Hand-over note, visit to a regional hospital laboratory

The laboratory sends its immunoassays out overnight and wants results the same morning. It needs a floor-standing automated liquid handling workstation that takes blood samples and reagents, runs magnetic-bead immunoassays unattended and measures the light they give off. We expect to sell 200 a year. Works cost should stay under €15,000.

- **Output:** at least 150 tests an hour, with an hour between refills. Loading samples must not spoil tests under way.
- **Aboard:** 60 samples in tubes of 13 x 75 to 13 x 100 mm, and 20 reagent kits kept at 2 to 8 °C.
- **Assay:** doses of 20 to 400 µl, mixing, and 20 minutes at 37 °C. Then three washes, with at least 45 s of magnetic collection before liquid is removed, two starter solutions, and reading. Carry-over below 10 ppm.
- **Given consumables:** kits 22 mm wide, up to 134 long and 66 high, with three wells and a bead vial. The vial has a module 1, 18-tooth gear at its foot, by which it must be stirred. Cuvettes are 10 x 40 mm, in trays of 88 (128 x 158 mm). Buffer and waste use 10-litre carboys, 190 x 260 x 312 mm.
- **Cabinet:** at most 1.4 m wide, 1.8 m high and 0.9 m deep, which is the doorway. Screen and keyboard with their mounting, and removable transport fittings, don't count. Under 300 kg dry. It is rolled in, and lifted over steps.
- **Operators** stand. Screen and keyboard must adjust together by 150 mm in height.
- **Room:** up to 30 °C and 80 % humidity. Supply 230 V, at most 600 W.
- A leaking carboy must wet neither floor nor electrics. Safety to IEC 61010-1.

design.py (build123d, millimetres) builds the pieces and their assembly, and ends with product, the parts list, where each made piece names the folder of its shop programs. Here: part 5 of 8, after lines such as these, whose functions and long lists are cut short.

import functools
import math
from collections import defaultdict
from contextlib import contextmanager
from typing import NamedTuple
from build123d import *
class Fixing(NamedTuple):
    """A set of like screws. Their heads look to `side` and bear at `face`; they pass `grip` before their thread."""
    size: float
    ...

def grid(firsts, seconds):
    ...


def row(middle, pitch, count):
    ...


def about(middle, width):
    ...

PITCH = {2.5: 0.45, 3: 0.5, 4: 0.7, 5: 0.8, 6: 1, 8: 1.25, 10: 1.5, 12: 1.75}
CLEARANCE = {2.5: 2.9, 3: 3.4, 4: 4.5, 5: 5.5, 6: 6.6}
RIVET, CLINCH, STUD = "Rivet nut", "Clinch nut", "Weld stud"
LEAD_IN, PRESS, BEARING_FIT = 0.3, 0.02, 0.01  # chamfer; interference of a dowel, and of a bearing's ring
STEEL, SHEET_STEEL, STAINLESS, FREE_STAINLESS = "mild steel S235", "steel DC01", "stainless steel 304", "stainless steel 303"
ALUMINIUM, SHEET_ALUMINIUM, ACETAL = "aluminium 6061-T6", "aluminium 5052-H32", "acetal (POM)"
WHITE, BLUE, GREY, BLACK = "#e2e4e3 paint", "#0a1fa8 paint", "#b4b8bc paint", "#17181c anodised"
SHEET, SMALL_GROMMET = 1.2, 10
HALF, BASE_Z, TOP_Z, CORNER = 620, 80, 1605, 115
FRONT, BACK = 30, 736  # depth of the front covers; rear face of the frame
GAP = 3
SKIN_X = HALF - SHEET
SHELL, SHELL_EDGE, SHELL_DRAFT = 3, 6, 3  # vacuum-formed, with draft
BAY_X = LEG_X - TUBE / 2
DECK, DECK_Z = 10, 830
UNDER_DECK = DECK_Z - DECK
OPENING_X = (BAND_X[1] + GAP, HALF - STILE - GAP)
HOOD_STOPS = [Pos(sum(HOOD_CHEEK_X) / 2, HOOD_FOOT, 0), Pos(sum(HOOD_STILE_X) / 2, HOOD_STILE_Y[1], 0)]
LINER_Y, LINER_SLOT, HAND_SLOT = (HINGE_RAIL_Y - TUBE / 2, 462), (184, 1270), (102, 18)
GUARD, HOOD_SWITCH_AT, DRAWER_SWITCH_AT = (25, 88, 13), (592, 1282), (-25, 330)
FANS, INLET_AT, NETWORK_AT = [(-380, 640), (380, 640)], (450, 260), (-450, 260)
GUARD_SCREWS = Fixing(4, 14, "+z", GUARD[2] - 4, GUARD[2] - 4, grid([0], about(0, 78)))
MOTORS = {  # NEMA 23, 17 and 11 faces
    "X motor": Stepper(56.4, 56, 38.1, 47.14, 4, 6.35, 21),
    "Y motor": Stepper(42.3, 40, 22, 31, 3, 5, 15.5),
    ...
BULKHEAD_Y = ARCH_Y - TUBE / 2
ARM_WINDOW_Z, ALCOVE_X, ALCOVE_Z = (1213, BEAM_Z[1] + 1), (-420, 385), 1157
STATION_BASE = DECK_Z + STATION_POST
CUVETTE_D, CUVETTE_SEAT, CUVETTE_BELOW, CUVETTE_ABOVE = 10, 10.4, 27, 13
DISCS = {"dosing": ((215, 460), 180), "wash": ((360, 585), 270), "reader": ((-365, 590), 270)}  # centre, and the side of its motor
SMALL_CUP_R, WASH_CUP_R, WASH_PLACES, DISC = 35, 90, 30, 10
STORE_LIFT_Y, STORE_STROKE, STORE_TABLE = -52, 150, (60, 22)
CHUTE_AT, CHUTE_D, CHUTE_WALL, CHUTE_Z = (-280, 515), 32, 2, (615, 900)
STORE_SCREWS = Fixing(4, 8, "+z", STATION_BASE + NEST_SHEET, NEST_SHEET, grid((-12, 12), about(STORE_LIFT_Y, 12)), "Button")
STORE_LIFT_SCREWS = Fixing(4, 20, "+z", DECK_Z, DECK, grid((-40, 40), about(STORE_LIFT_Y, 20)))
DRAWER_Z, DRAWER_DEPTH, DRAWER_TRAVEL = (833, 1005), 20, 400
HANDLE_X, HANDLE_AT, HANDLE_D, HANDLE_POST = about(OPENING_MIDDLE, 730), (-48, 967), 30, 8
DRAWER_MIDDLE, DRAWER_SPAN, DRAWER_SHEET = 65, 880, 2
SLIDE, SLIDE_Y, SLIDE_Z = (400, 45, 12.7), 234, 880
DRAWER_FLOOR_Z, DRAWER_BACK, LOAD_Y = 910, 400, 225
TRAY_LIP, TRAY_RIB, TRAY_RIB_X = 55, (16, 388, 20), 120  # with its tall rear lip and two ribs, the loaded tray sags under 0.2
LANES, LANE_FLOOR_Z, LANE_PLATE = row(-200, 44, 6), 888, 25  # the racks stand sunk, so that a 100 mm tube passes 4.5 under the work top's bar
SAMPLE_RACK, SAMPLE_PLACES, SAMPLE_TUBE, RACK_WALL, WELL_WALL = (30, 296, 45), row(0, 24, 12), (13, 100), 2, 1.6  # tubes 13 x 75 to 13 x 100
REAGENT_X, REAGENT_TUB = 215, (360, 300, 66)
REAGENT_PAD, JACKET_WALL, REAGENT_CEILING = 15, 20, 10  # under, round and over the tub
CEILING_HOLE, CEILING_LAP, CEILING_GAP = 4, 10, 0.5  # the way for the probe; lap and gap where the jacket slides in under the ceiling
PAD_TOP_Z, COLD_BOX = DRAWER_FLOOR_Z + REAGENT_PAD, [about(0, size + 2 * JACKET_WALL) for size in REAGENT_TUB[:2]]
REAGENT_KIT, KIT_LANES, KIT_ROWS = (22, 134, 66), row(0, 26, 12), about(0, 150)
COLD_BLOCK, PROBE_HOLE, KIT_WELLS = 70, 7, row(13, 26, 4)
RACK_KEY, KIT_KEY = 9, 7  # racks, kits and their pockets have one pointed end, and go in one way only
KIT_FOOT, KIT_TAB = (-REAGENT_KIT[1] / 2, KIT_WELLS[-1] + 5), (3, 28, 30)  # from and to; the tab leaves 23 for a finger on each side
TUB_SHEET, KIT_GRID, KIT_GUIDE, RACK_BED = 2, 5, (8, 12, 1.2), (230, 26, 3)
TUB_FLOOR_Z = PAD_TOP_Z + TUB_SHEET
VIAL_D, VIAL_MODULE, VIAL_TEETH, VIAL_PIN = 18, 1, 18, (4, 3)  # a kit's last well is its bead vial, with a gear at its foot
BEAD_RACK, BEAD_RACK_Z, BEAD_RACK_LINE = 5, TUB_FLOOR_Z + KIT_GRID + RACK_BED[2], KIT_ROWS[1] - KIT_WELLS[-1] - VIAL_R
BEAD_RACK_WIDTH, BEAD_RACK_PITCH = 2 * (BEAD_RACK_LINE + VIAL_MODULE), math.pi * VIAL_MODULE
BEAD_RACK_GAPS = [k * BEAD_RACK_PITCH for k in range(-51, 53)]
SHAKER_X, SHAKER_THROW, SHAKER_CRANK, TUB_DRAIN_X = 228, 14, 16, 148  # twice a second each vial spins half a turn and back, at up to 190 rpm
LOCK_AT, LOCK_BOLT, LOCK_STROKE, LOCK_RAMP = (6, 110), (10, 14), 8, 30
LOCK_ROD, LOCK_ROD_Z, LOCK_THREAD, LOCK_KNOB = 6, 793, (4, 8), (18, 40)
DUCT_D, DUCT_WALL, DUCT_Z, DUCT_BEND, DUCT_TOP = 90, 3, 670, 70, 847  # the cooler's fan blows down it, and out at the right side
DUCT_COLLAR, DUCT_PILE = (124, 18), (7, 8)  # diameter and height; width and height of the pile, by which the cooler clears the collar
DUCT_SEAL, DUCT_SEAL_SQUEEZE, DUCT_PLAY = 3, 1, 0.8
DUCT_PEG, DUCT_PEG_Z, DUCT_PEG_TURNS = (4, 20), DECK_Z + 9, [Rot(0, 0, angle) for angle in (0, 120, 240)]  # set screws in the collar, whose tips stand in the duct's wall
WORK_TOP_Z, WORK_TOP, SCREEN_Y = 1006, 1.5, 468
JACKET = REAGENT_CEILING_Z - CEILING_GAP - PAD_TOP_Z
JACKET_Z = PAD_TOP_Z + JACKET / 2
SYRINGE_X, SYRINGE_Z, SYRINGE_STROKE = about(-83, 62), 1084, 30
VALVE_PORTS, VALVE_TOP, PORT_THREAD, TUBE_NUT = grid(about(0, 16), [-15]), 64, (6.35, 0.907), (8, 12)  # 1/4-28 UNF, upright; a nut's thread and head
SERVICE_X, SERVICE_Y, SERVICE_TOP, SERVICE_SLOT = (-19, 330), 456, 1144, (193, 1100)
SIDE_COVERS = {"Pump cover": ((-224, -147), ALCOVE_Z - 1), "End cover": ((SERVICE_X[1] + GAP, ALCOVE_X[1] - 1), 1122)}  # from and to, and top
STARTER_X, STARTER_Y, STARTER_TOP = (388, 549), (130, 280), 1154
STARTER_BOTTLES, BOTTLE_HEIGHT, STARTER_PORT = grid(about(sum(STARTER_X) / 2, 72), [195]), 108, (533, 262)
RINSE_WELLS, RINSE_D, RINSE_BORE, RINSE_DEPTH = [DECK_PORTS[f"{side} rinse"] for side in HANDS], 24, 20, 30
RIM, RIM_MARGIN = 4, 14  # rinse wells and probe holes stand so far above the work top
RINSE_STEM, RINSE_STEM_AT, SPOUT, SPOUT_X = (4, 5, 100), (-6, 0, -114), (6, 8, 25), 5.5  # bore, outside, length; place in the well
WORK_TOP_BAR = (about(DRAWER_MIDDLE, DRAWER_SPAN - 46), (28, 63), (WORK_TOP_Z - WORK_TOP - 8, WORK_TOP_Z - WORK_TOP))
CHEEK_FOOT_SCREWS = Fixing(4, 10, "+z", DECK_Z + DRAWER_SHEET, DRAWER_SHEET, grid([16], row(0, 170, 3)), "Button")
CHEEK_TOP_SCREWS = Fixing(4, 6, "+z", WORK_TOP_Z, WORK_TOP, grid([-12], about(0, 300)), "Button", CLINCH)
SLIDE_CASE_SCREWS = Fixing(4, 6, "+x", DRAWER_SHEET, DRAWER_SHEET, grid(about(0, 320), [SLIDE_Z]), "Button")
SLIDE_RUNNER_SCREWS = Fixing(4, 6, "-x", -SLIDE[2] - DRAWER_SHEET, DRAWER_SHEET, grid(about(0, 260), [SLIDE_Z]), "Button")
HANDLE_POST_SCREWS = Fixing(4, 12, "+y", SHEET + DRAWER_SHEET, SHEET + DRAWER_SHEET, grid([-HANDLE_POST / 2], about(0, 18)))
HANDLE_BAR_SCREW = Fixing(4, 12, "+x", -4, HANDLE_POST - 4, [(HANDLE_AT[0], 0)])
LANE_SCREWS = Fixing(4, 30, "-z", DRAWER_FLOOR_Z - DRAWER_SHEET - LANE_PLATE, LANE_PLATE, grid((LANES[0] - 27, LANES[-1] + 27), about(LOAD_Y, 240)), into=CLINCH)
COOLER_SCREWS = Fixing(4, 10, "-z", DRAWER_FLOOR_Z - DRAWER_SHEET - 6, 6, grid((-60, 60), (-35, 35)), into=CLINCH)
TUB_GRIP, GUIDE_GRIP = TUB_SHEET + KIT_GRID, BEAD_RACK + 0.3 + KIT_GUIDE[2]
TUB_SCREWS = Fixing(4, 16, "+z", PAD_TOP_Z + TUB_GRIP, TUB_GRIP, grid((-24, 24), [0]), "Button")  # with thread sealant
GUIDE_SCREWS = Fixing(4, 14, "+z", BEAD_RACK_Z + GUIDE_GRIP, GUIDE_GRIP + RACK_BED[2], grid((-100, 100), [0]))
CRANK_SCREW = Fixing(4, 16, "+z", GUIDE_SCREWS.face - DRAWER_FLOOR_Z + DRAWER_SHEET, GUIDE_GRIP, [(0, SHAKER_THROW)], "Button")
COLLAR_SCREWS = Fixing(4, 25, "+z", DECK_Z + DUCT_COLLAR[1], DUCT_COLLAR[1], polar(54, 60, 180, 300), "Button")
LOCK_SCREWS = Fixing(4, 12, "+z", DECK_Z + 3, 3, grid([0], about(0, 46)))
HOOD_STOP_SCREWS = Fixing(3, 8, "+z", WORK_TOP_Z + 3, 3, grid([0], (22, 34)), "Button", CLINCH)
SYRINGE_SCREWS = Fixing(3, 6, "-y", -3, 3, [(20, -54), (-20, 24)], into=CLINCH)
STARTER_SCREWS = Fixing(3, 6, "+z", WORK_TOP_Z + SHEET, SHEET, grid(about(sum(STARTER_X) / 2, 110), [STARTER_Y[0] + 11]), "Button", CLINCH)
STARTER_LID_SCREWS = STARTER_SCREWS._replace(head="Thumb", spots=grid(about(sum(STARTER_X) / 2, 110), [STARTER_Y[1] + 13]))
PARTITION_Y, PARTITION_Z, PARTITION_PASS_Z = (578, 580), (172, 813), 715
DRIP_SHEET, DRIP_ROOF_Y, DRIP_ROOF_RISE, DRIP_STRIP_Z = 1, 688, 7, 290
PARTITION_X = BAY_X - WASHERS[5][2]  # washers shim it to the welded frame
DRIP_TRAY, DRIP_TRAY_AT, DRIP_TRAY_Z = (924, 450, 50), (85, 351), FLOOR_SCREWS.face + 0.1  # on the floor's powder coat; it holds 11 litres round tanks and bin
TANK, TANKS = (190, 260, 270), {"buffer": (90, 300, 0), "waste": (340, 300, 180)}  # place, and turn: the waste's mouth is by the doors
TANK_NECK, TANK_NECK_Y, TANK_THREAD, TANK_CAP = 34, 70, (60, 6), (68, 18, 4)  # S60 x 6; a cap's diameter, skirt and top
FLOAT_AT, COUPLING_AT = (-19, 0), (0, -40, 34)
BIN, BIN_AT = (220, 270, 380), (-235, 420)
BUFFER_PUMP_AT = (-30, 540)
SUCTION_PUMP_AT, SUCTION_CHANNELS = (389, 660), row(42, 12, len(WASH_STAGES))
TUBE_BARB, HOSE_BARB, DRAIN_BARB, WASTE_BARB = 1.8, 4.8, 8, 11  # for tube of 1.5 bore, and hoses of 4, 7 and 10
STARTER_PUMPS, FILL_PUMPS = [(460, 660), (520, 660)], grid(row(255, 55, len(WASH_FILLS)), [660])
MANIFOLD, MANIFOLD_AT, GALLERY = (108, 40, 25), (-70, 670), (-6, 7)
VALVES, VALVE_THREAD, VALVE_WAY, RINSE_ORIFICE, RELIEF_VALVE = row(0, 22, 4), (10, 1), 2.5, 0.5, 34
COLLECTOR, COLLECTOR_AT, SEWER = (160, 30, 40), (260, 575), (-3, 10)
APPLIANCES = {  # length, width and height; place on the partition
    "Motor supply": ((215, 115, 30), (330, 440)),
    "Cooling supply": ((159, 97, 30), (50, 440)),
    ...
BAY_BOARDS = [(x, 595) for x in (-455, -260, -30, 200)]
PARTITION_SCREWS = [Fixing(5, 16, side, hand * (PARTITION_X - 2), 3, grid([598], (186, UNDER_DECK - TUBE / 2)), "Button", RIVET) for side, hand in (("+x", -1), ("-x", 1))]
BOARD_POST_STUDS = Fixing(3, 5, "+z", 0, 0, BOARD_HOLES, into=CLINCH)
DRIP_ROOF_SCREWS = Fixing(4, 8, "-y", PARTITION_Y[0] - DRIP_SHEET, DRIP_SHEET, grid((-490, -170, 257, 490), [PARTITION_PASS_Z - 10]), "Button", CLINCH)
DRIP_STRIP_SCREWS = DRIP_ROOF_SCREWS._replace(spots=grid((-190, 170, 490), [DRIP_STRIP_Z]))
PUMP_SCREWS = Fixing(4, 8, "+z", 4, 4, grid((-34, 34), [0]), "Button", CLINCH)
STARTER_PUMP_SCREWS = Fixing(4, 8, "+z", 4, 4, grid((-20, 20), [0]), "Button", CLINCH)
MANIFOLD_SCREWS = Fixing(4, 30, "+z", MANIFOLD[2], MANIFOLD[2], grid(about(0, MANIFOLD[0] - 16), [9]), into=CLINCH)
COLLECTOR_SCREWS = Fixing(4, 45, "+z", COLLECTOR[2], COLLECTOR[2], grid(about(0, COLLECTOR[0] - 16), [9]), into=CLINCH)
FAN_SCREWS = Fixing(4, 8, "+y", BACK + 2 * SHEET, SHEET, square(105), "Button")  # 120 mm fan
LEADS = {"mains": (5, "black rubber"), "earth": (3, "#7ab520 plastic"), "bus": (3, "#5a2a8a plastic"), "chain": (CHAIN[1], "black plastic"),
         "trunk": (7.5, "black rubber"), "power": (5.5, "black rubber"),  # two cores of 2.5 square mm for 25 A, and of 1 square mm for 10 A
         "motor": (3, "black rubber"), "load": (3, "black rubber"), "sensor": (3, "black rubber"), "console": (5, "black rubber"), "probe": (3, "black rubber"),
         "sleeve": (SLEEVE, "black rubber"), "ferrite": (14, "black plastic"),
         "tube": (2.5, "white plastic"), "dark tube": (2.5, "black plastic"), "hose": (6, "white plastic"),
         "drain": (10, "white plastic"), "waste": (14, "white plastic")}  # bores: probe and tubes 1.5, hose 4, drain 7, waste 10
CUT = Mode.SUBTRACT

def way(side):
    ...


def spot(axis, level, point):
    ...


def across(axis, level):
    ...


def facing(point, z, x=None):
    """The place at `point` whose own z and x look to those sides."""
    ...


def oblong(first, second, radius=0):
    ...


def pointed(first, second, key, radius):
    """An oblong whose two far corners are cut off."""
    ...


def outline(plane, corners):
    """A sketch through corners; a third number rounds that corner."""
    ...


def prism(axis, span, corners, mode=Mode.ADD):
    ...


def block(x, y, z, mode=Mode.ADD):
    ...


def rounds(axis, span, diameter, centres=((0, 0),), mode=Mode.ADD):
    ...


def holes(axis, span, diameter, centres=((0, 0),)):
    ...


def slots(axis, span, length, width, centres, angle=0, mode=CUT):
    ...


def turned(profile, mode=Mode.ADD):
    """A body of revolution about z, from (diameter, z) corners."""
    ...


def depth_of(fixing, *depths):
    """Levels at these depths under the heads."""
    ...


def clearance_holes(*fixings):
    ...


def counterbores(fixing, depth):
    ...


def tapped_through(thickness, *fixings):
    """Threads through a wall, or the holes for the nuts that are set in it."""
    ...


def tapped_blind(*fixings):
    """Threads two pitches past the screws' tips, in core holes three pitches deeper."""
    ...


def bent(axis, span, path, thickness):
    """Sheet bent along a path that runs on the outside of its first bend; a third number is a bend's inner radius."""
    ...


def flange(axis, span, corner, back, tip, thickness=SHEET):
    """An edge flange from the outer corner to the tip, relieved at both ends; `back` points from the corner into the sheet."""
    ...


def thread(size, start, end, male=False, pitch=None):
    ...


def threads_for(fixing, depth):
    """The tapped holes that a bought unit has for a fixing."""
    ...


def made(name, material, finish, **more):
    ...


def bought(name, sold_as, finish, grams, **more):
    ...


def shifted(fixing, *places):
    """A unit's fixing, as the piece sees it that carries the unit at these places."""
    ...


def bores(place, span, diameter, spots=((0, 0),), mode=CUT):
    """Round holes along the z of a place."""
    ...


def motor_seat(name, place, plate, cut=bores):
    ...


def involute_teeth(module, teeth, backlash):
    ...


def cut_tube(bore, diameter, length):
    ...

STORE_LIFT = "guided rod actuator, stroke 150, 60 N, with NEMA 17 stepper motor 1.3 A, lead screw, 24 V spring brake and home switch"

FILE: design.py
@bought("Store lift", STORE_LIFT, "aluminium", 1100, threads=threads_for(STORE_LIFT_SCREWS, 12))
def make_store_lift():
    """It raises the cuvette trays to the sill of the service hatch."""
    foot = UNDER_DECK - STORE_STROKE - 50
    with BuildPart() as lift:
        prism("z", (foot, UNDER_DECK), oblong((-46, 46), about(STORE_LIFT_Y, 32), 3))
        prism("z", (foot - 34, foot), oblong(about(0, 42.3), about(STORE_LIFT_Y, 42.3), 4))
        holes("z", (foot + 5, UNDER_DECK), 10.05, grid(row(0, 23, 3), [STORE_LIFT_Y]))
        tapped_through(12, STORE_LIFT_SCREWS)
    return lift.part


@bought("Store lift table", STORE_LIFT, "steel", 420, threads=threads_for(STORE_SCREWS, 8))
def make_store_lift_table():
    with BuildPart() as table:
        prism("z", (STATION_BASE - 10, STATION_BASE), oblong(about(0, STORE_TABLE[0]), about(STORE_LIFT_Y, STORE_TABLE[1]), 4))
        rounds("z", (UNDER_DECK - STORE_STROKE - 44, STATION_BASE - 10), 10, grid(row(0, 23, 3), [STORE_LIFT_Y]))
        tapped_through(8, STORE_SCREWS)
    return table.part


@made("Waste chute", "PVC", "grey plastic")
def make_waste_chute():
    with BuildPart() as chute:
        turned(oblong((CHUTE_D - 2 * CHUTE_WALL, CHUTE_D), CHUTE_Z))
    return chute.part


# ---- Drawer: a cheek's datum is on the floor under the middle of its inner face, with x outward ----

DRAWER_CHEEKS = [facing((DRAWER_MIDDLE + way(side).X * DRAWER_SPAN / 2, SLIDE_Y, 0), "+z", side) for side in ("-x", "+x")]
HANDLE_POSTS = [facing((x, 0, HANDLE_AT[1]), up, side) for x, up, side in zip(HANDLE_X, ("-z", "+z"), ("-x", "+x"))]
REAGENT_BAY = Pos(REAGENT_X, LOAD_Y, 0)
SHAKER_SEAT = facing((SHAKER_X, 0, DRAWER_FLOOR_Z - DRAWER_SHEET), "+z")
DRAWER_MAGNET = facing((*DRAWER_SWITCH_AT, DRAWER_FLOOR_Z - DRAWER_SHEET), "-z")
TRAY_FIXINGS = LANE_SCREWS, shifted(COOLER_SCREWS, REAGENT_BAY), shifted(GUARD_SCREWS._replace(into=CLINCH), DRAWER_MAGNET)
DRAWER_SLIDE = "full-extension ball slide 45 x 12.7 x 400 with hold-in detent, 45 kg a pair"


@made("Drawer cheek", SHEET_STEEL, GREY)
def make_drawer_cheek():
    top = WORK_TOP_Z - WORK_TOP - DRAWER_SHEET
    with BuildPart() as cheek:
        bent("y", about(0, SLIDE[0]), [(26, DECK_Z), (0, DECK_Z), (0, top), (-22, top)], DRAWER_SHEET)
        clearance_holes(CHEEK_FOOT_SCREWS, SLIDE_CASE_SCREWS)
        tapped_through(DRAWER_SHEET, CHEEK_TOP_SCREWS)
    return cheek.part


@bought("Slide case", DRAWER_SLIDE, "zinc steel", 330, material=STEEL, threads=threads_for(SLIDE_CASE_SCREWS, 5))
def make_slide_case():
    with BuildPart() as case:
        prism("y", about(0, SLIDE[0]), oblong((1.5 - SLIDE[2], 0), about(SLIDE_Z, SLIDE[1]), 3))
        block((-SLIDE[2], -5), about(0, SLIDE[0]), about(SLIDE_Z, 26.1), CUT)
        tapped_through(5, SLIDE_CASE_SCREWS)
    return case.part


@bought("Slide runner", DRAWER_SLIDE, "zinc steel", 170, material=STEEL, threads=threads_for(SLIDE_RUNNER_SCREWS, 6))
def make_slide_runner():
    with BuildPart() as runner:
        block((-SLIDE[2], -5.05), about(0, SLIDE[0]), about(SLIDE_Z, 26))
        tapped_through(6, SLIDE_RUNNER_SCREWS)
    return runner.part


@made("Drawer tray", SHEET_STEEL, GREY)
def make_drawer_tray():
    sides, under = about(DRAWER_MIDDLE, DRAWER_SPAN - 2 * SLIDE[2]), DRAWER_FLOOR_Z - DRAWER_SHEET
    with BuildPart() as tray:
        block(sides, (SHEET, DRAWER_BACK), (under, DRAWER_FLOOR_Z))
        for x, back in zip(sides, (1, -1)):
            flange("y", (SHEET, DRAWER_BACK), (x, DRAWER_FLOOR_Z), (back, 0), (x, SLIDE_Z - 14), DRAWER_SHEET)
        flange("x", sides, (SHEET, under), (1, 0), (SHEET, HANDLE_AT[1] + 20), DRAWER_SHEET)
        flange("x", sides, (DRAWER_BACK, under), (-1, 0), (DRAWER_BACK, DRAWER_FLOOR_Z + TRAY_LIP), DRAWER_SHEET)
        prism("z", (under, DRAWER_FLOOR_Z), oblong(about(REAGENT_X, COLD_BLOCK + 8), about(LOAD_Y, COLD_BLOCK + 8), 3), CUT)
        clearance_holes(shifted(SLIDE_RUNNER_SCREWS, DRAWER_CHEEKS[0]), shifted(SLIDE_RUNNER_SCREWS, DRAWER_CHEEKS[1]), shifted(HANDLE_POST_SCREWS, *HANDLE_POSTS))
        tapped_through(DRAWER_SHEET, *TRAY_FIXINGS)
        motor_seat("Deck motor", REAGENT_BAY * SHAKER_SEAT, DRAWER_SHEET)
        bores(REAGENT_BAY, (under, DRAWER_FLOOR_Z), SPOUT[1] + 6, [(TUB_DRAIN_X, 0)])
        prism("z", (under, DRAWER_FLOOR_Z), oblong(*[about(middle, size + 1.5) for middle, size in zip(LOCK_AT, LOCK_BOLT)], 1), CUT)
        prism("z", (under, DRAWER_FLOOR_Z), oblong((LANES[0] - 17, LANES[-1] + 17), about(LOAD_Y, SAMPLE_RACK[1] + 4), 5), CUT)
    return tray.part


@made("Tray rib", SHEET_STEEL, GREY)
def make_tray_rib():
    """Spot-welded under the tray, one on each side of the cooler."""
    width, length, height = TRAY_RIB
    with BuildPart() as rib:
        bent("y", about(0, length), [(width / 2, 0), (-width / 2, 0), (-width / 2, -height)], DRAWER_SHEET)
    return rib.part


DRAWER_LOCK = "solenoid slam latch 24 V 8 W, locked by its spring, stroke 8, 1000 N across, with bolt contact and release rod"
LOCK_ROD_END, KNOB_BORE = [((0, 0, LOCK_ROD_Z), (0, 0, LOCK_ROD_Z - LOCK_THREAD[1] - spare)) for spare in (0, 2)]


@bought("Drawer lock", DRAWER_LOCK, "zinc steel", 260)
def make_drawer_lock():
    top = DRAWER_FLOOR_Z - DRAWER_SHEET - 4
    with BuildPart() as lock:
        prism("z", (DECK_Z, LOCK_SCREWS.face), oblong((-15, 15), (-29, 29), 3))
        prism("z", (DECK_Z, top), oblong((-15, 15), (-16, 16), 2))
        block(*[about(0, size + 0.1) for size in LOCK_BOLT], (top - 44, top), CUT)
        holes("z", (DECK_Z, top), LOCK_ROD + 0.1)
        clearance_holes(LOCK_SCREWS)
    return lock.part


@bought("Drawer lock bolt", DRAWER_LOCK, "steel", 64, threads=[thread(LOCK_THREAD[0], *LOCK_ROD_END, male=True)])
def make_drawer_lock_bolt():
    """Its ramp begins under the tray, which pushes it down as the drawer shuts; its square back locks."""
    tip, toe, (front, rear) = DRAWER_FLOOR_Z + 4, DRAWER_FLOOR_Z - DRAWER_SHEET - 1.5, about(0, LOCK_BOLT[1])
    crest = front + (tip - toe) / math.tan(math.radians(LOCK_RAMP))
    with BuildPart() as bolt:
        prism("x", about(0, LOCK_BOLT[0]), [(front, tip - 45), (rear, tip - 45), (rear, tip), (crest, tip), (front, toe)])
        rounds("z", (LOCK_ROD_Z, tip - 45), LOCK_ROD)
        rounds("z", (LOCK_ROD_Z - LOCK_THREAD[1], LOCK_ROD_Z), LOCK_THREAD[0])
    return bolt.part


@bought("Release knob", "cylindrical knob 18 x 40, M4", "red plastic", 12, threads=[thread(LOCK_THREAD[0], *KNOB_BORE)])
def make_release_knob():
    """It hangs under the deck, just inside the left door. Pulled down, it frees the drawer without power."""
    (diameter, length), top = LOCK_KNOB, LOCK_ROD_Z
    with BuildPart() as knob:
        turned([(0, top - length), (diameter, top - length, 5), (diameter, top - 26), (10, top - 12), (10, top), (0, top)])
        holes("z", (KNOB_BORE[1][2], top), LOCK_THREAD[0])
    return knob.part


@made("Drawer front", SHEET_STEEL, WHITE)
def make_drawer_front():
    with BuildPart() as front:
        block(OPENING_X, (0, SHEET), DRAWER_Z)
        for x, z, back in zip(OPENING_X, DRAWER_Z, (1, -1)):
            flange("z", DRAWER_Z, (x, 0), (back, 0), (x, DRAWER_DEPTH))
            flange("x", OPENING_X, (0, z), (0, back), (DRAWER_DEPTH, z))
        clearance_holes(shifted(HANDLE_POST_SCREWS, *HANDLE_POSTS))
    return front.part


@made("Handle post", ALUMINIUM, "#45484c paint")
def make_handle_post():
    radius = HANDLE_D / 2 + 0.5
    with BuildPart() as post:
        rounds("x", (-HANDLE_POST, 0), 2 * radius, HANDLE_BAR_SCREW.spots)
        block((-HANDLE_POST, 0), (HANDLE_AT[0], 0), (-radius, radius))
        clearance_holes(HANDLE_BAR_SCREW)
        counterbores(HANDLE_BAR_SCREW, 4)
        tapped_blind(HANDLE_POST_SCREWS)
    return post.part


@made("Handle bar", ALUMINIUM, "anodised aluminium")
def make_handle_bar():
    with BuildPart() as bar:
        rounds("x", (HANDLE_X[0] + HANDLE_POST, HANDLE_X[1] - HANDLE_POST), HANDLE_D, [HANDLE_AT])
        tapped_blind(*[shifted(HANDLE_BAR_SCREW, place) for place in HANDLE_POSTS])
    return bar.part


@made("Lane plate", ACETAL, "black plastic")
def make_lane_plate():
    """It hangs under the tray's window. The racks stand in its pockets, which also catch what is spilt."""
    span = depth_of(LANE_SCREWS, 0, LANE_PLATE)
    with BuildPart() as plate:
        prism("z", span, oblong((LANES[0] - 35, LANES[-1] + 35), about(LOAD_Y, SAMPLE_RACK[1] + 20), 5))
        for x in LANES:
            prism("z", (LANE_FLOOR_Z, span[1]), pointed(about(x, SAMPLE_RACK[0] + 0.6), about(LOAD_Y, SAMPLE_RACK[1] + 0.8), RACK_KEY, 5.3), CUT)
        clearance_holes(LANE_SCREWS)
    return plate.part


def rack_block(inset):
    """The sample rack's outer shape, or its hollow underside, with a degree and a half of draft."""
    (width, length, height), lean = SAMPLE_RACK, math.tan(math.radians(1.5))
    with BuildPart() as body:
        loft([outline(across("z", z), pointed(*[about(0, size - 2 * (inset + z * lean)) for size in (width, length)], RACK_KEY - 0.6 * inset, 5 - inset)) for z in (0, height - inset)])
        fillet(body.faces().sort_by(Axis.Z)[-1].edges(), 1.5 * RACK_WALL - inset)
    return body.part


def rack_wells(grow):
    bottom, depth = SAMPLE_TUBE[0] / 2 + 0.1 + grow, SAMPLE_RACK[2] - 2 * RACK_WALL + grow
    with BuildPart() as wells:
        with Locations(*[(0, y, 2 * RACK_WALL - grow) for y in SAMPLE_PLACES]):
            Cone(bottom, bottom + depth * math.tan(math.radians(0.8)), depth, align=(Align.CENTER, Align.CENTER, Align.MIN))
        fillet(wells.edges().group_by(Axis.Z)[0], RACK_WALL / 2 + grow)
    return wells.part


@made("Sample rack", "ABS", "grey plastic")
def make_sample_rack():
    with BuildPart() as rack:
        add(rack_block(0))
        add(rack_block(RACK_WALL), mode=CUT)
        add(rack_wells(WELL_WALL))
        add(rack_wells(0), mode=CUT)
    return rack.part


@bought("Sample tube", "sample tube 13 x 100", "clear", 4, material="PS", prop=True)
def make_sample_tube():
    diameter, height = SAMPLE_TUBE
    with BuildPart() as tube:
        turned([(0, 0), (diameter - 5, 0), (diameter, 4), (diameter, height), (diameter - 2, height), (diameter - 2, 4.4), (diameter - 6, 1), (0, 1)])
    return tube.part


@bought("Reagent cooler", "thermoelectric cooler 12 V 60 W with heat sink, fan and thermostat", "aluminium", 900, threads=threads_for(TUB_SCREWS, 11))
def make_reagent_cooler():
    """Its fan draws air in through the fins, and blows it down into the duct."""
    base = COOLER_SCREWS.face
    with BuildPart() as cooler:
        block((-68, 68), (-50, 50), depth_of(COOLER_SCREWS, 0, COOLER_SCREWS.grip))
        block(about(0, COLD_BLOCK), about(0, COLD_BLOCK), (base, PAD_TOP_Z))
        for x in row(0, 12, 9):
            block(about(x, 3), (-50, 50), (base - 26, base))
        prism("z", (base - 46, base - 26), oblong((-46, 46), (-46, 46), 5))
        holes("z", (base - 46, base - 30), 86)
        clearance_holes(COOLER_SCREWS)
        tapped_through(11, TUB_SCREWS)
    return cooler.part


@made("Reagent pad", "foam", "dark grey plastic")
def make_reagent_pad():
    """It has windows for cold block and drain."""
    with BuildPart() as pad:
        prism("z", (0, REAGENT_PAD), oblong(*COLD_BOX, 3))
        for x, size in ((0, COLD_BLOCK + 2), (TUB_DRAIN_X, 12)):
            prism("z", (0, REAGENT_PAD), oblong(about(x, size), about(0, size), 3), CUT)
    return pad.part


def kit_wells(x=0, y=0):
    return grid([x + lane for lane in KIT_LANES], [y + hand * (KIT_ROWS[0] + well) for hand in (1, -1) for well in KIT_WELLS])


@made("Reagent ceiling", "foam", "dark grey plastic")
def make_reagent_ceiling():
    """It ends short of the work top's bar and clinch nuts. Two stepped pins in the probe holes set it while it is glued on."""
    with BuildPart() as ceiling:
        prism("z", (0, REAGENT_CEILING), oblong(*[about(0, size + 2 * CEILING_LAP) for size in REAGENT_TUB[:2]], 3))
        holes("z", (0, REAGENT_CEILING), CEILING_HOLE, kit_wells())
    return ceiling.part


def jacket_slab(side):
    """A slab of the tub's foam jacket, lying flat; the one at +x has the bead rack's window."""
    length = about(0, REAGENT_TUB[1]) if side[1] == "x" else COLD_BOX[0]
    with BuildPart() as slab:
        prism("z", (0, JACKET_WALL), oblong(length, about(0, JACKET), 1))
        if side == "+x":
            slots("z", (0, JACKET_WALL), BEAD_RACK_WIDTH + BEAD_RACK, BEAD_RACK + 2, [(0, BEAD_RACK_Z + BEAD_RACK / 2 - JACKET_Z)])
    return slab.part


@made("Reagent jacket", "foam", "dark grey plastic")
def make_reagent_jacket():
    return jacket_slab("+y")


@made("Jacket end", "foam", "dark grey plastic")
def make_jacket_end():
    return jacket_slab("-x")


@made("Jacket gate", "foam", "dark grey plastic")
def make_jacket_gate():
    return jacket_slab("+x")


TUB_Z = (TUB_FLOOR_Z - TUB_SHEET, TUB_FLOOR_Z - TUB_SHEET + REAGENT_TUB[2])


@made("Reagent tub", SHEET_ALUMINIUM, "anodised aluminium")
def make_reagent_tub():
    """Floor and long walls. With its two ends TIG welded in all round, it holds the condensate."""
    (front, rear), (low, high) = about(0, REAGENT_TUB[1]), TUB_Z
    with BuildPart() as tub:
        bent("x", about(0, REAGENT_TUB[0] - 2 * TUB_SHEET), [(front, high), (front, low), (rear, low), (rear, high)], TUB_SHEET)
        clearance_holes(TUB_SCREWS)
        holes("z", (low, TUB_FLOOR_Z), SPOUT[1] + 0.1, [(TUB_DRAIN_X, 0)])
    return tub.part


def tub_wall(hand):
    (front, rear), (low, high), face = about(0, REAGENT_TUB[1]), TUB_Z, REAGENT_TUB[0] / 2
    prism("x", (hand * (face - TUB_SHEET), hand * face), [(front, high), (front, low, 2 * TUB_SHEET), (rear, low, 2 * TUB_SHEET), (rear, high)])


@made("Tub end", SHEET_ALUMINIUM, "anodised aluminium")
def make_tub_end():
    with BuildPart() as end:
        tub_wall(-1)
    return end.part


@made("Tub gate", SHEET_ALUMINIUM, "anodised aluminium")
def make_tub_gate():
    """The bead rack comes in through it, 7 above the wet floor."""
    with BuildPart() as gate:
        tub_wall(1)
        prism("x", (0, REAGENT_TUB[0] / 2), oblong(about(0, BEAD_RACK_WIDTH + 2), about(BEAD_RACK_Z + BEAD_RACK / 2, BEAD_RACK + 2), 1), CUT)
    return gate.part

@made("Kit grid", ALUMINIUM, "anodised aluminium")
def make_kit_grid():
    """The kits stand in it on the tub's cold floor, in two rows with their bead vials to the middle. It is notched over the drain."""
    span, length, width = (TUB_FLOOR_Z, TUB_FLOOR_Z + KIT_GRID), REAGENT_TUB[0] - 9, REAGENT_TUB[1] - 9
    with BuildPart() as plate:
        prism("z", span, oblong(about(0, length), about(0, width), 3))
        slots("z", span, length - 2 * TUB_DRAIN_X + SPOUT[1], SPOUT[1], [(length / 2, 0)])
        for x, hand in grid(KIT_LANES, (1, -1)):
            pocket = pointed(about(x, REAGENT_KIT[0] + 0.4), (KIT_FOOT[0] - 0.1, KIT_FOOT[1] + 0.1), KIT_KEY, 2)
            prism("z", span, [(u, hand * (KIT_ROWS[0] + v), radius) for u, v, radius in pocket], CUT)
        clearance_holes(TUB_SCREWS)
        tapped_through(KIT_GRID, GUIDE_SCREWS)
    return plate.part


@made("Rack bed", SHEET_ALUMINIUM, "anodised aluminium")
def make_rack_bed():
    """The bead rack slides on it, over the heads of the tub's screws."""
    length, width, thickness = RACK_BED
    with BuildPart() as bed:
        prism("z", (BEAD_RACK_Z - thickness, BEAD_RACK_Z), oblong(about(0, length), about(0, width), 3))
        holes("z", (BEAD_RACK_Z - thickness, BEAD_RACK_Z), 9, TUB_SCREWS.spots)
        clearance_holes(GUIDE_SCREWS)
    return bed.part


def bead_rack_blank():
    """A strip with two guide slots, and a yoke at its end."""
    span, edge, yoke = (BEAD_RACK_Z, BEAD_RACK_Z + BEAD_RACK), BEAD_RACK_WIDTH / 2, SHAKER_THROW + 11
    slot = (KIT_GUIDE[0] + 2 * SHAKER_THROW + 2, KIT_GUIDE[0] + 0.1)
    half = [(BEAD_RACK_GAPS[0] - BEAD_RACK_PITCH / 2, edge, 0), (SHAKER_X - 10, edge, 4), (SHAKER_X - 10, yoke, 5), (SHAKER_X + 10, yoke, 5)]
    with BuildPart() as blank:
        prism("z", span, half + [(x, -y, radius) for x, y, radius in half[::-1]])
        slots("z", span, *slot, GUIDE_SCREWS.spots)
        slots("z", span, *slot, [(SHAKER_X, 0)], 90)
    return blank.part


@made("Bead rack", ACETAL, "white plastic")
def make_bead_rack():
    """Toothed along both edges, it spins the bead vials of both rows. The crank runs in its yoke, outside the tub."""
    blank, lean = bead_rack_blank(), math.tan(math.radians(20))
    flank = [(BEAD_RACK_PITCH / 4 + rise * lean, BEAD_RACK_LINE + rise) for rise in (-1.25 * VIAL_MODULE, 1.1 * VIAL_MODULE)]
    with BuildPart() as rack:
        add(blank)
        with BuildSketch(across("z", BEAD_RACK_Z)):
            with Locations(*[Pos(x, 0) * Rot(0, 0, turn) for x, turn in grid(BEAD_RACK_GAPS, (0, 180))]):
                Polygon(*flank, *[(-x, y) for x, y in flank[::-1]], align=None)
        extrude(amount=BEAD_RACK, mode=CUT)
    return rack.part


@made("Kit guide", "brass C360", "brass")
def make_kit_guide():
    """Two guide the bead rack, and a third is its crank pin."""
    (shank, head, height), top = KIT_GUIDE, GUIDE_GRIP
    with BuildPart() as guide:
        turned([(CLEARANCE[4], 0), (shank - 2 * LEAD_IN, 0), (shank, LEAD_IN), (shank, top - height), (head, top - height), (head, top), (CLEARANCE[4], top)])
    return guide.part


@made("Shaker crank", ACETAL, "white plastic")
def make_shaker_crank():
    """Its datum is on the motor's face; its arm clears the motor's screws."""
    motor, top, arm = MOTORS["Deck motor"], CRANK_SCREW.face - CRANK_SCREW.grip, 12
    with BuildPart() as crank:
        slots("z", (top - arm, top), SHAKER_THROW + SHAKER_CRANK + 2, SHAKER_CRANK + 2, [(0, SHAKER_THROW / 2)], 90, Mode.ADD)
        rounds("z", (2.5, top - arm), SHAKER_CRANK)
        holes("z", (2.5, top), motor.shaft)
        holes("x", (0, SHAKER_CRANK / 2), 3, [(0, 6.5)])
        tapped_through(arm, CRANK_SCREW)
    return crank.part


@made("Drain spout", "PVC", "grey plastic")
def make_drain_spout():
    return cut_tube(*SPOUT)


@made("Air collar", ALUMINIUM, "anodised aluminium")
def make_air_collar():
    """It is screwed to the deck, and the duct hangs in it."""
    span = (DECK_Z, DECK_Z + DUCT_COLLAR[1])
    with BuildPart() as collar:
        rounds("z", span, DUCT_COLLAR[0])
        holes("z", span, DUCT_D + DUCT_PLAY)
        duct_peg_holes(DUCT_PEG[0], DUCT_PEG_Z)
        clearance_holes(COLLAR_SCREWS)
    return collar.part


@bought("Air pile seal", "self-adhesive pile weatherstrip 7 x 9", "#404040 felt", 3, material="felt")
def make_air_pile_seal():
    """The cooler brushes over it, and bends its pile down by 1."""
    return cut_tube(DUCT_D - 2 * DUCT_WALL, DUCT_D - 2 * DUCT_WALL + 2 * DUCT_PILE[0], DUCT_PILE[1])


def duct_body(inset, past=0):
    """The duct's outer shape or its bore, running on `past` both mouths. The datum is where its two legs' axes cross."""
    top, end = DUCT_TOP - DUCT_Z + past, SKIN_X - (DUCT_SEAL - DUCT_SEAL_SQUEEZE) - REAGENT_X + past
    with BuildPart() as body:
        with BuildLine(Plane.XZ) as path:
            FilletPolyline((0, top), (0, 0), (end, 0), radius=DUCT_BEND)
        with BuildSketch(across("z", top)):
            Circle(DUCT_D / 2 - inset)
        sweep(path=path.line)
    return body.part


def duct_peg_holes(diameter, z):
    with Locations(*[turn * facing((0, 0, z), "+x") for turn in DUCT_PEG_TURNS]):
        Cylinder(diameter / 2, DUCT_COLLAR[0], align=(Align.CENTER, Align.CENTER, Align.MIN), mode=CUT)


@made("Air duct", "HDPE", "black plastic")
def make_air_duct():
    with BuildPart() as duct:
        add(duct_body(0))
        add(duct_body(DUCT_WALL, 1), mode=CUT)
        duct_peg_holes(DUCT_PEG[0] + 0.2, DUCT_PEG_Z - DUCT_Z)
    return duct.part


@made("Air seal", "foam", "dark grey plastic")
def make_air_seal():
    """The side panel squeezes it by a third against the duct's end."""
    return cut_tube(DUCT_D - 2 * DUCT_WALL, DUCT_D + 2 * DUCT_WALL, DUCT_SEAL)


KIT = "reagent kit with three wells and a geared bead vial, 100 tests"
VIAL_GEAR_Z = (BEAD_RACK_Z - TUB_FLOOR_Z, BEAD_RACK_Z - TUB_FLOOR_Z + BEAD_RACK + 0.5)


@bought("Reagent kit", KIT, "white plastic", 78, material="PP")
def make_reagent_kit():
    """It is lifted by the tab at its outer end. Its inner end overhangs the bead rack."""
    (width, length, height), (tab, reach, depth), vial = REAGENT_KIT, KIT_TAB, KIT_WELLS[-1]
    with BuildPart() as kit:
        prism("z", (0, height), pointed(about(0, width), KIT_FOOT, KIT_KEY, 4))
        block(about(0, width), (vial - 12, length / 2), (VIAL_GEAR_Z[0] - 0.5, height), CUT)
        prism("z", (VIAL_GEAR_Z[1] + 0.5, height), oblong(about(0, width), (0, vial + 13), 4))
        for hand in (-1, 1):
            block((hand * tab / 2, hand * width), (-length / 2, reach - length / 2), (height - depth, height), CUT)
        holes("z", (2, height), width - 4, grid([0], KIT_WELLS[:-1]))
        holes("z", (VIAL_GEAR_Z[1], height), VIAL_D + 0.2, [(0, vial)])
        holes("z", (VIAL_PIN[1], height), VIAL_PIN[0] + 0.2, [(0, vial)])
    return kit.part


@bought("Bead vial", KIT, "white plastic", 12, material="PP")
def make_bead_vial():
    """Two vanes down to its floor stir the beads up as it turns to and fro."""
    height, floor, bore = REAGENT_KIT[2], VIAL_GEAR_Z[1] + 1, VIAL_D - 2
    with BuildPart() as vial:
        rounds("z", (VIAL_PIN[1], VIAL_GEAR_Z[0]), VIAL_PIN[0])
        prism("z", VIAL_GEAR_Z, involute_teeth(VIAL_MODULE, VIAL_TEETH, 0.2))
        rounds("z", (VIAL_GEAR_Z[1], height), VIAL_D)
        holes("z", (floor, height), bore)
        for x in about(0, bore - 2.5):
            block(about(x, 3.5), about(0, 1), (floor, height - 10))
    return vial.part


# ---- Work top ----

SYRINGES = [Pos(x, SCREEN_Y, SYRINGE_Z) for x in SYRINGE_X]
WORK_TOP_FIXINGS = shifted(SYRINGE_SCREWS, *SYRINGES), STARTER_SCREWS, STARTER_LID_SCREWS, shifted(HOOD_STOP_SCREWS, *HOOD_STOPS)
SYRINGE_PUMP = "syringe pump 500 microlitres, 24 V 12 W, with stepper motor, lead screw, valve and CAN driver"
SAMPLE_HOLES, REAGENT_HOLES = grid(LANES, [LOAD_Y + y for y in SAMPLE_PLACES]), kit_wells(REAGENT_X, LOAD_Y)
DOSING_HOLE = (DISCS["dosing"][0][0], DISCS["dosing"][0][1] - SMALL_CUP_R)


@made("Work top", SHEET_STEEL, WHITE)
def make_work_top():
    sheet, rear, front = (WORK_TOP_Z - WORK_TOP, WORK_TOP_Z), SCREEN_Y + WORK_TOP, DRAWER_DEPTH + 4
    (left, right), wall, screen = (ALCOVE_X[0] + 1, ALCOVE_X[1] - 1), BULKHEAD_Y - 2, (SCREEN_Y, rear)
    with BuildPart() as top:
        prism("z", sheet, [(OPENING_X[0], front), (OPENING_X[1], front), (OPENING_X[1], FRONT + 2), (HALF - 4, FRONT + 2), (HALF - 4, LINER_Y[0] - 2), (BAY_X - 2, LINER_Y[0] - 2),
                           (BAY_X - 2, wall), (right, wall), (right, rear), (left, rear), (left, wall), (OPENING_X[0], wall)])
        flange("x", OPENING_X, (front, WORK_TOP_Z), (1, 0), (front, WORK_TOP_Z - 9.5), WORK_TOP)
        flange("x", (left, right), (rear, sheet[0]), (-1, 0), (rear, ALCOVE_Z - 1), WORK_TOP)
        holes("z", sheet, PROBE_HOLE, SAMPLE_HOLES + REAGENT_HOLES)
        holes("z", sheet, RINSE_D + 0.2, RINSE_WELLS)
        holes("z", sheet, 16, [DOSING_HOLE, STARTER_PORT])
        prism("y", screen, oblong((SERVICE_X[0] + 7, SERVICE_X[1] - 20), (WORK_TOP_Z + 14, SERVICE_TOP - 14), 10), CUT)
        for x in SYRINGE_X:
            prism("y", screen, oblong(about(x, 24), (SYRINGE_Z - 58, ALCOVE_Z + 1), 1), CUT)
            prism("y", screen, oblong(about(x, 48), (SYRINGE_Z + 36, ALCOVE_Z + 1), 1), CUT)  # the pump's motor passes here
        clearance_holes(shifted(CHEEK_TOP_SCREWS, *DRAWER_CHEEKS))
        tapped_through(WORK_TOP, *WORK_TOP_FIXINGS)
    return top.part


@made("Work top bar", STEEL, WHITE)
def make_work_top_bar():
    """Stitch-welded under the front edge: a hand's 150 N bend it by 3 mm, at 60 MPa."""
    with BuildPart() as bar:
        block(*WORK_TOP_BAR)
    return bar.part


def round_the_holes(spots):
    """The corners of a guard over a field of probe holes. Bedded in sealant, it keeps what is spilt on the work top out of them."""
    return oblong(*[(min(values) - RIM_MARGIN, max(values) + RIM_MARGIN) for values in zip(*spots)], 8)


@made("Sample guard", "acrylic", "white plastic")
def make_sample_guard():
    with BuildPart() as guard:
        prism("z", (0, RIM), round_the_holes(SAMPLE_HOLES))
        holes("z", (0, RIM), PROBE_HOLE, SAMPLE_HOLES)
    return guard.part


@made("Reagent guard", "acrylic", "white plastic")
def make_reagent_guard():
    """Its tongue rims the dosing hole."""
    corners, (left, right), tip = round_the_holes(REAGENT_HOLES), about(DOSING_HOLE[0], 2 * RIM_MARGIN), DOSING_HOLE[1] + 11
    root = corners[2][1]
    with BuildPart() as guard:
        prism("z", (0, RIM), [*corners[:3], (right, root, 8), (right, tip, 8), (left, tip, 8), (left, root, 8), corners[3]])
        holes("z", (0, RIM), PROBE_HOLE, REAGENT_HOLES)
        holes("z", (0, RIM), CUVETTE_D + 1, [DOSING_HOLE])
    return guard.part


@bought("Cover magnet", "ferrite block magnet 40 x 10 x 12, 10 N on thin sheet", "dark grey paint", 23)
def make_cover_magnet():
    with BuildPart() as magnet:
        block(about(0, 40), about(0, 10), (0, SCREEN_Y - SERVICE_Y))
    return magnet.part


@made("Service cover", SHEET_STEEL, WHITE)
def make_service_cover():
    """It stands on the work top, is held by magnets, and is pulled off by its hand slot to change the cuvette trays."""
    face = (SERVICE_Y - SHEET, SERVICE_Y)
    with BuildPart() as cover:
        prism("y", face, [(SERVICE_X[0], WORK_TOP_Z), (SERVICE_X[1], WORK_TOP_Z), (SERVICE_X[1], SERVICE_TOP, 3), (SERVICE_X[0], SERVICE_TOP, 32)])
        flange("x", SERVICE_X, (SERVICE_Y, WORK_TOP_Z), (0, 1), (SERVICE_Y - 17, WORK_TOP_Z))
        slots("y", face, *HAND_SLOT, [SERVICE_SLOT])
    return cover.part


def side_cover(name):
    """A fixed cover in line with the service cover, spot-welded to the work top."""
    span, top = SIDE_COVERS[name]
    with BuildPart() as cover:
        bent("x", span, [(SERVICE_Y, top), (SERVICE_Y, WORK_TOP_Z), (SERVICE_Y - 17, WORK_TOP_Z)], SHEET)
    return cover.part


@made("Pump cover", SHEET_STEEL, WHITE)
def make_pump_cover():
    return side_cover("Pump cover")


@made("End cover", SHEET_STEEL, WHITE)
def make_end_cover():
    return side_cover("End cover")


@made("Starter housing", SHEET_STEEL, WHITE)
def make_starter_housing():
    front, height = STARTER_Y[0], (WORK_TOP_Z, STARTER_TOP - SHEET)
    with BuildPart() as housing:
        bent("z", (WORK_TOP_Z + GAP, height[1]), [(STARTER_X[0], STARTER_Y[1] - 2), (STARTER_X[0], front), (STARTER_X[1], front), (STARTER_X[1], STARTER_Y[1] - 2)], SHEET)
        flange("x", STARTER_X, (front, WORK_TOP_Z), (0, 1), (front + 18, WORK_TOP_Z))
        clearance_holes(STARTER_SCREWS)
    return housing.part


@made("Starter lid", SHEET_STEEL, WHITE)
def make_starter_lid():
    rear, foot = STARTER_Y[1] + SHEET, WORK_TOP_Z + SHEET
    with BuildPart() as lid:
        bent("x", STARTER_X, [(STARTER_Y[0], STARTER_TOP), (rear, STARTER_TOP), (rear, foot), (rear + 19, foot)], SHEET)
        clearance_holes(STARTER_LID_SCREWS)
    return lid.part


@bought("Starter bottle", "starter reagent bottle 230 ml", "white plastic", 260, material="HDPE", prop=True)
def make_starter_bottle():
    with BuildPart() as bottle:
        turned([(0, 0), (60, 0, 4), (60, 82, 8), (30, 94), (30, BOTTLE_HEIGHT), (4, BOTTLE_HEIGHT), (4, 92), (28, 92), (57, 80, 6), (57, 1.5, 3), (0, 1.5)])
    return bottle.part


@made("Rinse well", "PVC", "grey plastic")
def make_rinse_well():
    """The bowl that catches the stem's overflow: at most 3.2 ml/s, which well up by 5, under a rim that is 18 higher."""
    floor, foot = -RINSE_DEPTH, -RINSE_DEPTH - 8
    with BuildPart() as well:
        turned([(0, foot), (RINSE_D - 1, foot), (RINSE_D, foot + 0.5), (RINSE_D, 0), (RINSE_D + 5, 0), (RINSE_D + 5, RIM), (RINSE_BORE, RIM), (RINSE_BORE, floor), (0, floor)])
        holes("z", (foot, floor), RINSE_STEM[1] + 0.1, [RINSE_STEM_AT])
        holes("z", (foot, floor), SPOUT[1] + 0.1, [(SPOUT_X, 0)])
    return well.part


@made("Rinse stem", "stainless steel 316", "stainless steel")
def make_rinse_stem():
    """Buffer rises in it round the probe, and washes 95 of its length; no vessel wets more than 90."""
    return cut_tube(*RINSE_STEM)


@bought("Syringe pump", SYRINGE_PUMP, "black paint", 800)
def make_syringe_pump():
    """A flat slide with its motor and driver on top, so that the gripper passes behind the one and under the other."""
    with BuildPart() as pump:
        prism("y", (-3, 0), oblong((-29, 29), (-70, 70), 2))
        block((-11, 11), (0, 7), (-57, 70))
        block((-23, 23), (4, 65), (38, 106))
        block((-4, 4), (-3, 5), (-56, -14), CUT)
        clearance_holes(SYRINGE_SCREWS)
    return pump.part


@bought("Syringe barrel", SYRINGE_PUMP, "stainless steel", 40,
        threads=[thread(PORT_THREAD[0], (*at, VALVE_TOP), (*at, VALVE_TOP - TUBE_NUT[0]), pitch=PORT_THREAD[1]) for at in VALVE_PORTS])
def make_syringe_barrel():
    """Both ports of its valve face up, where fingers reach their nuts."""
    with BuildPart() as barrel:
        rounds("y", (-24, -3), 30, [(0, 48)])
        prism("y", (-21, -3), oblong(about(0, 27), (48, VALVE_TOP), 1.5))
        holes("z", (VALVE_TOP - TUBE_NUT[0], VALVE_TOP), PORT_THREAD[0], VALVE_PORTS)
        rounds("z", (-10, 40), 9, [(0, -15)])
        holes("z", (-10, 32), 4.6, [(0, -15)])
    return barrel.part


@bought("Tube nut", "flangeless tube fitting 1/4-28 with ferrule", "black plastic", 1,
        threads=[thread(PORT_THREAD[0], (0, 0, 0), (0, 0, -TUBE_NUT[0]), male=True, pitch=PORT_THREAD[1])])
def make_tube_nut():
    with BuildPart() as nut:
        rounds("z", (-TUBE_NUT[0], 0), PORT_THREAD[0])
        rounds("z", (0, TUBE_NUT[1]), 9)
        holes("z", (-TUBE_NUT[0], TUBE_NUT[1]), 3.1)
    return nut.part


@bought("Syringe plunger", SYRINGE_PUMP, "stainless steel", 20)
def make_syringe_plunger():
    with BuildPart() as plunger:
        rounds("z", (-16, 31), 4.55, [(0, -15)])
        rounds("z", (-26, -12), 12, [(0, -15)])
        block((-3.95, 3.95), (-15, 4.9), (-24, -16))
    return plunger.part


# ---- Liquids and electrics ----

def wet_side(at):
    return facing(spot("y", PARTITION_Y[0], at), "-y")


def dry_side(at):
    return facing(spot("y", PARTITION_Y[1], at), "+y", "-x")


def appliance_screws(name):
    return Fixing(4, 8, "+z", 4, 4, grid(about(0, APPLIANCES[name][0][0] + 14), [0]), "Button", CLINCH)


ALL_FAN_SCREWS = shifted(FAN_SCREWS, *[Pos(x, 0, z) for x, z in FANS])
PARTITION_FIXINGS = [DRIP_ROOF_SCREWS, DRIP_STRIP_SCREWS, shifted(PUMP_SCREWS, wet_side(BUFFER_PUMP_AT), wet_side(SUCTION_PUMP_AT)),
                     shifted(STARTER_PUMP_SCREWS, *map(wet_side, STARTER_PUMPS + FILL_PUMPS)), shifted(COLLECTOR_SCREWS, wet_side(COLLECTOR_AT)),
                     shifted(MANIFOLD_SCREWS, wet_side(MANIFOLD_AT)), shifted(BOARD_POST_STUDS, *map(dry_side, BAY_BOARDS)),
                     *[shifted(appliance_screws(name), dry_side(at)) for name, (_, at) in APPLIANCES.items()]]


@made("Partition", "galvanised steel DX51D", "zinc steel")
def make_partition():
    (low, high), sheet, edge, ear = PARTITION_Z, PARTITION_Y[1] - PARTITION_Y[0], PARTITION_X, PARTITION_X - 20
    with BuildPart() as wall:
        prism("y", PARTITION_Y, [(-edge, low), (edge, low), (edge, high), (ear, high, 3), (ear, PARTITION_PASS_Z, 10), (-ear, PARTITION_PASS_Z, 10), (-ear, high, 3), (-edge, high)])
        for hand in (-1, 1):
            flange("z", PARTITION_Z, (hand * edge, PARTITION_Y[0]), (-hand, 0), (hand * edge, PARTITION_Y[0] + 32), sheet)
        clearance_holes(*PARTITION_SCREWS)
        tapped_through(sheet, *PARTITION_FIXINGS)
    return wall.part


@made("Drip roof", "galvanised steel DX51D", "zinc steel")
def make_drip_roof():
    """It covers the electrics, and sheds drips and spray to the wet side. Cables go round its rear edge."""
    front, eave = DRIP_ROOF_SCREWS.face, PARTITION_PASS_Z + 3
    with BuildPart() as roof:
        bent("x", about(0, 2 * (PARTITION_X - 24)), [(front, eave - 21), (front, eave), (DRIP_ROOF_Y, eave + DRIP_ROOF_RISE), (DRIP_ROOF_Y, eave + DRIP_ROOF_RISE + 12)], DRIP_SHEET)
        clearance_holes(DRIP_ROOF_SCREWS)
    return roof.part


@made("Drip strip", "galvanised steel DX51D", "zinc steel")
def make_drip_strip():
    """Bedded in sealant, it leads what runs down the partition into the drip tray."""
    wall = PARTITION_Y[0]
    with BuildPart() as strip:
        bent("x", about(DRIP_TRAY_AT[0], DRIP_TRAY[0] - 16), [(wall, DRIP_STRIP_Z + 8), (wall, DRIP_STRIP_Z - 10), (wall - 16, DRIP_STRIP_Z - 26)], DRIP_SHEET)
        clearance_holes(DRIP_STRIP_SCREWS)
    return strip.part


@bought("Leak sensor", "optical leak sensor 5 V, weighted", "black plastic", 40)
def make_leak_sensor():
    with BuildPart() as sensor:
        turned([(0, 0), (30, 0), (30, 12, 2), (0, 12)])
    return sensor.part


def drip_tray_body(inset, past=0):
    (length, width, height), lean = DRIP_TRAY, math.tan(math.radians(8))
    with BuildPart() as body:
        loft([outline(across("z", z), oblong(about(0, length - 2 * (inset + (height - z) * lean)), about(0, width - 2 * (inset + (height - z) * lean)), 20 - inset))
              for z in (inset, height + past)])
        fillet(body.faces().sort_by(Axis.Z)[0].edges(), 7 - inset)
    return body.part


@made("Drip tray", "ABS", "grey plastic")
def make_drip_tray():
    with BuildPart() as tray:
        add(drip_tray_body(0))
        add(drip_tray_body(SHELL, 5), mode=CUT)
    return tray.part


TANK_PLACES = {name: Pos(x, y, DRIP_TRAY_Z + SHELL) * Rot(0, 0, turn) for name, (x, y, turn) in TANKS.items()}
TANK_MOUTH = Vector(0, TANK_NECK_Y, TANK[2] + TANK_NECK)
HOSE_GLANDS, TUBE_GLANDS = grid([-6], about(0, 20)), grid([12], row(0, 9, len(FILL_PUMPS)))


@bought("Tank", "polyethylene carboy 10 litres, neck S60 x 6", "white plastic", 700, material="HDPE",
        threads=[thread(TANK_THREAD[0], TANK_MOUTH, TANK_MOUTH - (0, 0, 24), male=True, pitch=TANK_THREAD[1])])
def make_tank():
    width, length, height = TANK
    with BuildPart() as tank:
        prism("z", (0, height), oblong(about(0, width), about(0, length), 25))
        chamfer(tank.faces().sort_by(Axis.Z)[-1].edges(), 20)
        rounds("z", (height, TANK_MOUTH.Z), TANK_THREAD[0], [(0, TANK_NECK_Y)])
        prism("x", (-12, 12), oblong((-100, 20), (height - 8, height + 42), 7))
        prism("x", (-12, 12), oblong((-86, 6), (height, height + 28), 7), CUT)
        prism("z", (2, height - 20), oblong(about(0, width - 4), about(0, length - 4), 23), CUT)
        prism("z", (2, height - 2), oblong(about(0, width - 44), about(0, length - 44), 5), CUT)
        holes("z", (2, TANK_MOUTH.Z), 48, [(0, TANK_NECK_Y)])
    return tank.part


def tank_cap():
    """A screw cap with the socket of its float switch. Its datum is on the tank's mouth."""
    (diameter, skirt, top), bore = TANK_CAP, TANK_THREAD[0]
    turned([(0, 0), (bore, 0), (bore, -skirt), (diameter, -skirt), (diameter, top, 2), (0, top)])
    rounds("z", (top, top + 10), 10, [FLOAT_AT])


CAP_THREAD = [thread(TANK_THREAD[0], (0, 0, -TANK_CAP[1]), (0, 0, 0), pitch=TANK_THREAD[1])]
WASTE_CAP = "closed waste cap S60 x 6 with float switch, vent filter and quick coupling that shuts both halves, for 10 mm bore"


@bought("Buffer cap", "supply cap S60 x 6 with float switch, vent and five dip tube glands in a core that turns freely", "blue plastic", 70, threads=CAP_THREAD)
def make_buffer_cap():
    with BuildPart() as cap:
        tank_cap()
        for kind, glands in (("hose", HOSE_GLANDS), ("tube", TUBE_GLANDS)):
            holes("z", (0, TANK_CAP[2]), LEADS[kind][0] + 0.1, glands)
    return cap.part


@bought("Waste cap", WASTE_CAP, "#d8b820 plastic", 90, threads=CAP_THREAD)
def make_waste_cap():
    with BuildPart() as cap:
        tank_cap()
        rounds("z", (0, COUPLING_AT[2] - 10), 22)
        rounds("z", (0, 18), 16, [(21, 0)])
        holes("z", (0, COUPLING_AT[2]), 14)
    return cap.part


@bought("Waste coupling", WASTE_CAP, "grey plastic", 15)
def make_waste_coupling():
    """It unclips without a drip, and the tank is carried out shut. While the float switch is unplugged, the pumps stand still."""
    _, tip, level = COUPLING_AT
    with BuildPart() as elbow:
        turned([(0, level - 24), (14, level - 24), (14, level - 10), (19, level - 10), (19, level + 9, 3), (0, level + 9)])
        rounds("y", (tip, 0), WASTE_BARB, [(0, level)])
        holes("z", (level - 24, level + 5), 9.5)
        holes("y", (tip, 0), 8, [(0, level)])
    return elbow.part


@bought("Cuvette bin", "polyethylene waste bin 20 litres", "#d8b820 plastic", 800, material="HDPE")
def make_cuvette_bin():
    width, length, height = BIN
    with BuildPart() as bucket:
        for wall, mode in ((0, Mode.ADD), (2, CUT)):
            loft([outline(across("z", z), oblong(about(0, width - less - 2 * wall), about(0, length - less - 2 * wall), 25 - wall)) for z, less in ((wall, 30), (height, 0))], mode=mode)
    return bucket.part


@bought("Liquid pump", "diaphragm liquid pump 24 V 8 W, 0.3 l/min, up to 3 bar, on rubber feet", "black plastic", 230)
def make_liquid_pump():
    with BuildPart() as pump:
        prism("z", (0, PUMP_SCREWS.grip), oblong((-42, 42), (-15, 15), 5))
        prism("z", (0, 44), oblong((-22, 22), (-18, 18), 4))
        rounds("y", (-66, -18), 32, [(0, 24)])
        rounds("y", (18, 30), HOSE_BARB, [(-10, 24), (10, 24)])
        clearance_holes(PUMP_SCREWS)
    return pump.part


@bought("Suction pump", "four-channel peristaltic pump 24 V 10 W, 60 ml/min a channel, with barbs for 1.5 mm bore", "black plastic", 480)
def make_suction_pump():
    """Each suction needle has a channel of its own, so that one in air takes nothing from the others."""
    with BuildPart() as pump:
        prism("z", (0, PUMP_SCREWS.grip), oblong((-42, 42), (-15, 15), 5))
        prism("z", (0, 70), oblong((-26, 26), (-30, 18), 8))
        rounds("y", (-66, -30), 36, [(0, 24)])
        rounds("y", (18, 30), TUBE_BARB, grid((-10, 10), SUCTION_CHANNELS))
        clearance_holes(PUMP_SCREWS)
    return pump.part


def dosing_pump():
    with BuildPart() as pump:
        prism("z", (0, STARTER_PUMP_SCREWS.grip), oblong((-26, 26), (-8, 8), 4))
        block((-13, 13), (-10, 18), (0, 30))
        rounds("y", (-44, -10), 25, [(0, 16)])
        rounds("y", (18, 30), TUBE_BARB, [(-7, 16), (7, 16)])
        clearance_holes(STARTER_PUMP_SCREWS)
    return pump.part


@bought("Starter pump", "solenoid dosing pump 24 V 4 W, 200 microlitres a stroke", "stainless steel", 140)
def make_starter_pump():
    return dosing_pump()

@bought("Fill pump", "self-priming solenoid dosing pump 24 V 4 W, 250 microlitres a stroke", "stainless steel", 140)
def make_fill_pump():
    """Each fill needle has one, which draws straight from the tank. Two strokes are one wash: 0.5 ml in a cuvette of 2.3."""
    return dosing_pump()


@made("Manifold", "acrylic", "clear")
def make_manifold():
    """A gallery feeds the floor of each valve's pocket, whose side leads to an outlet."""
    (length, width, height), (size, pitch), pockets = MANIFOLD, VALVE_THREAD, grid(VALVES, GALLERY[:1])
    with BuildPart() as manifold:
        block(about(0, length), about(0, width), (0, height))
        holes("x", about(0, length), 8 - PITCH[8], [GALLERY])
        tapped_blind(*MANIFOLD_PORTS)
        holes("z", (GALLERY[1], height), VALVE_WAY, pockets)
        holes("z", (height - 11.5, height), size - pitch, pockets)
        holes("z", (height - 7, height), size, pockets)
        holes("y", (GALLERY[0], width / 2), VALVE_WAY, MANIFOLD_PORTS[0].spots)
        clearance_holes(MANIFOLD_SCREWS)
    return manifold.part


MANIFOLD_PORTS = [Fixing(6, 12, "+y", MANIFOLD[1] / 2, 0, grid(VALVES, [15.5]))] + [Fixing(8, 16, side, way(side).X * MANIFOLD[0] / 2, 0, [GALLERY]) for side in ("-x", "+x")]
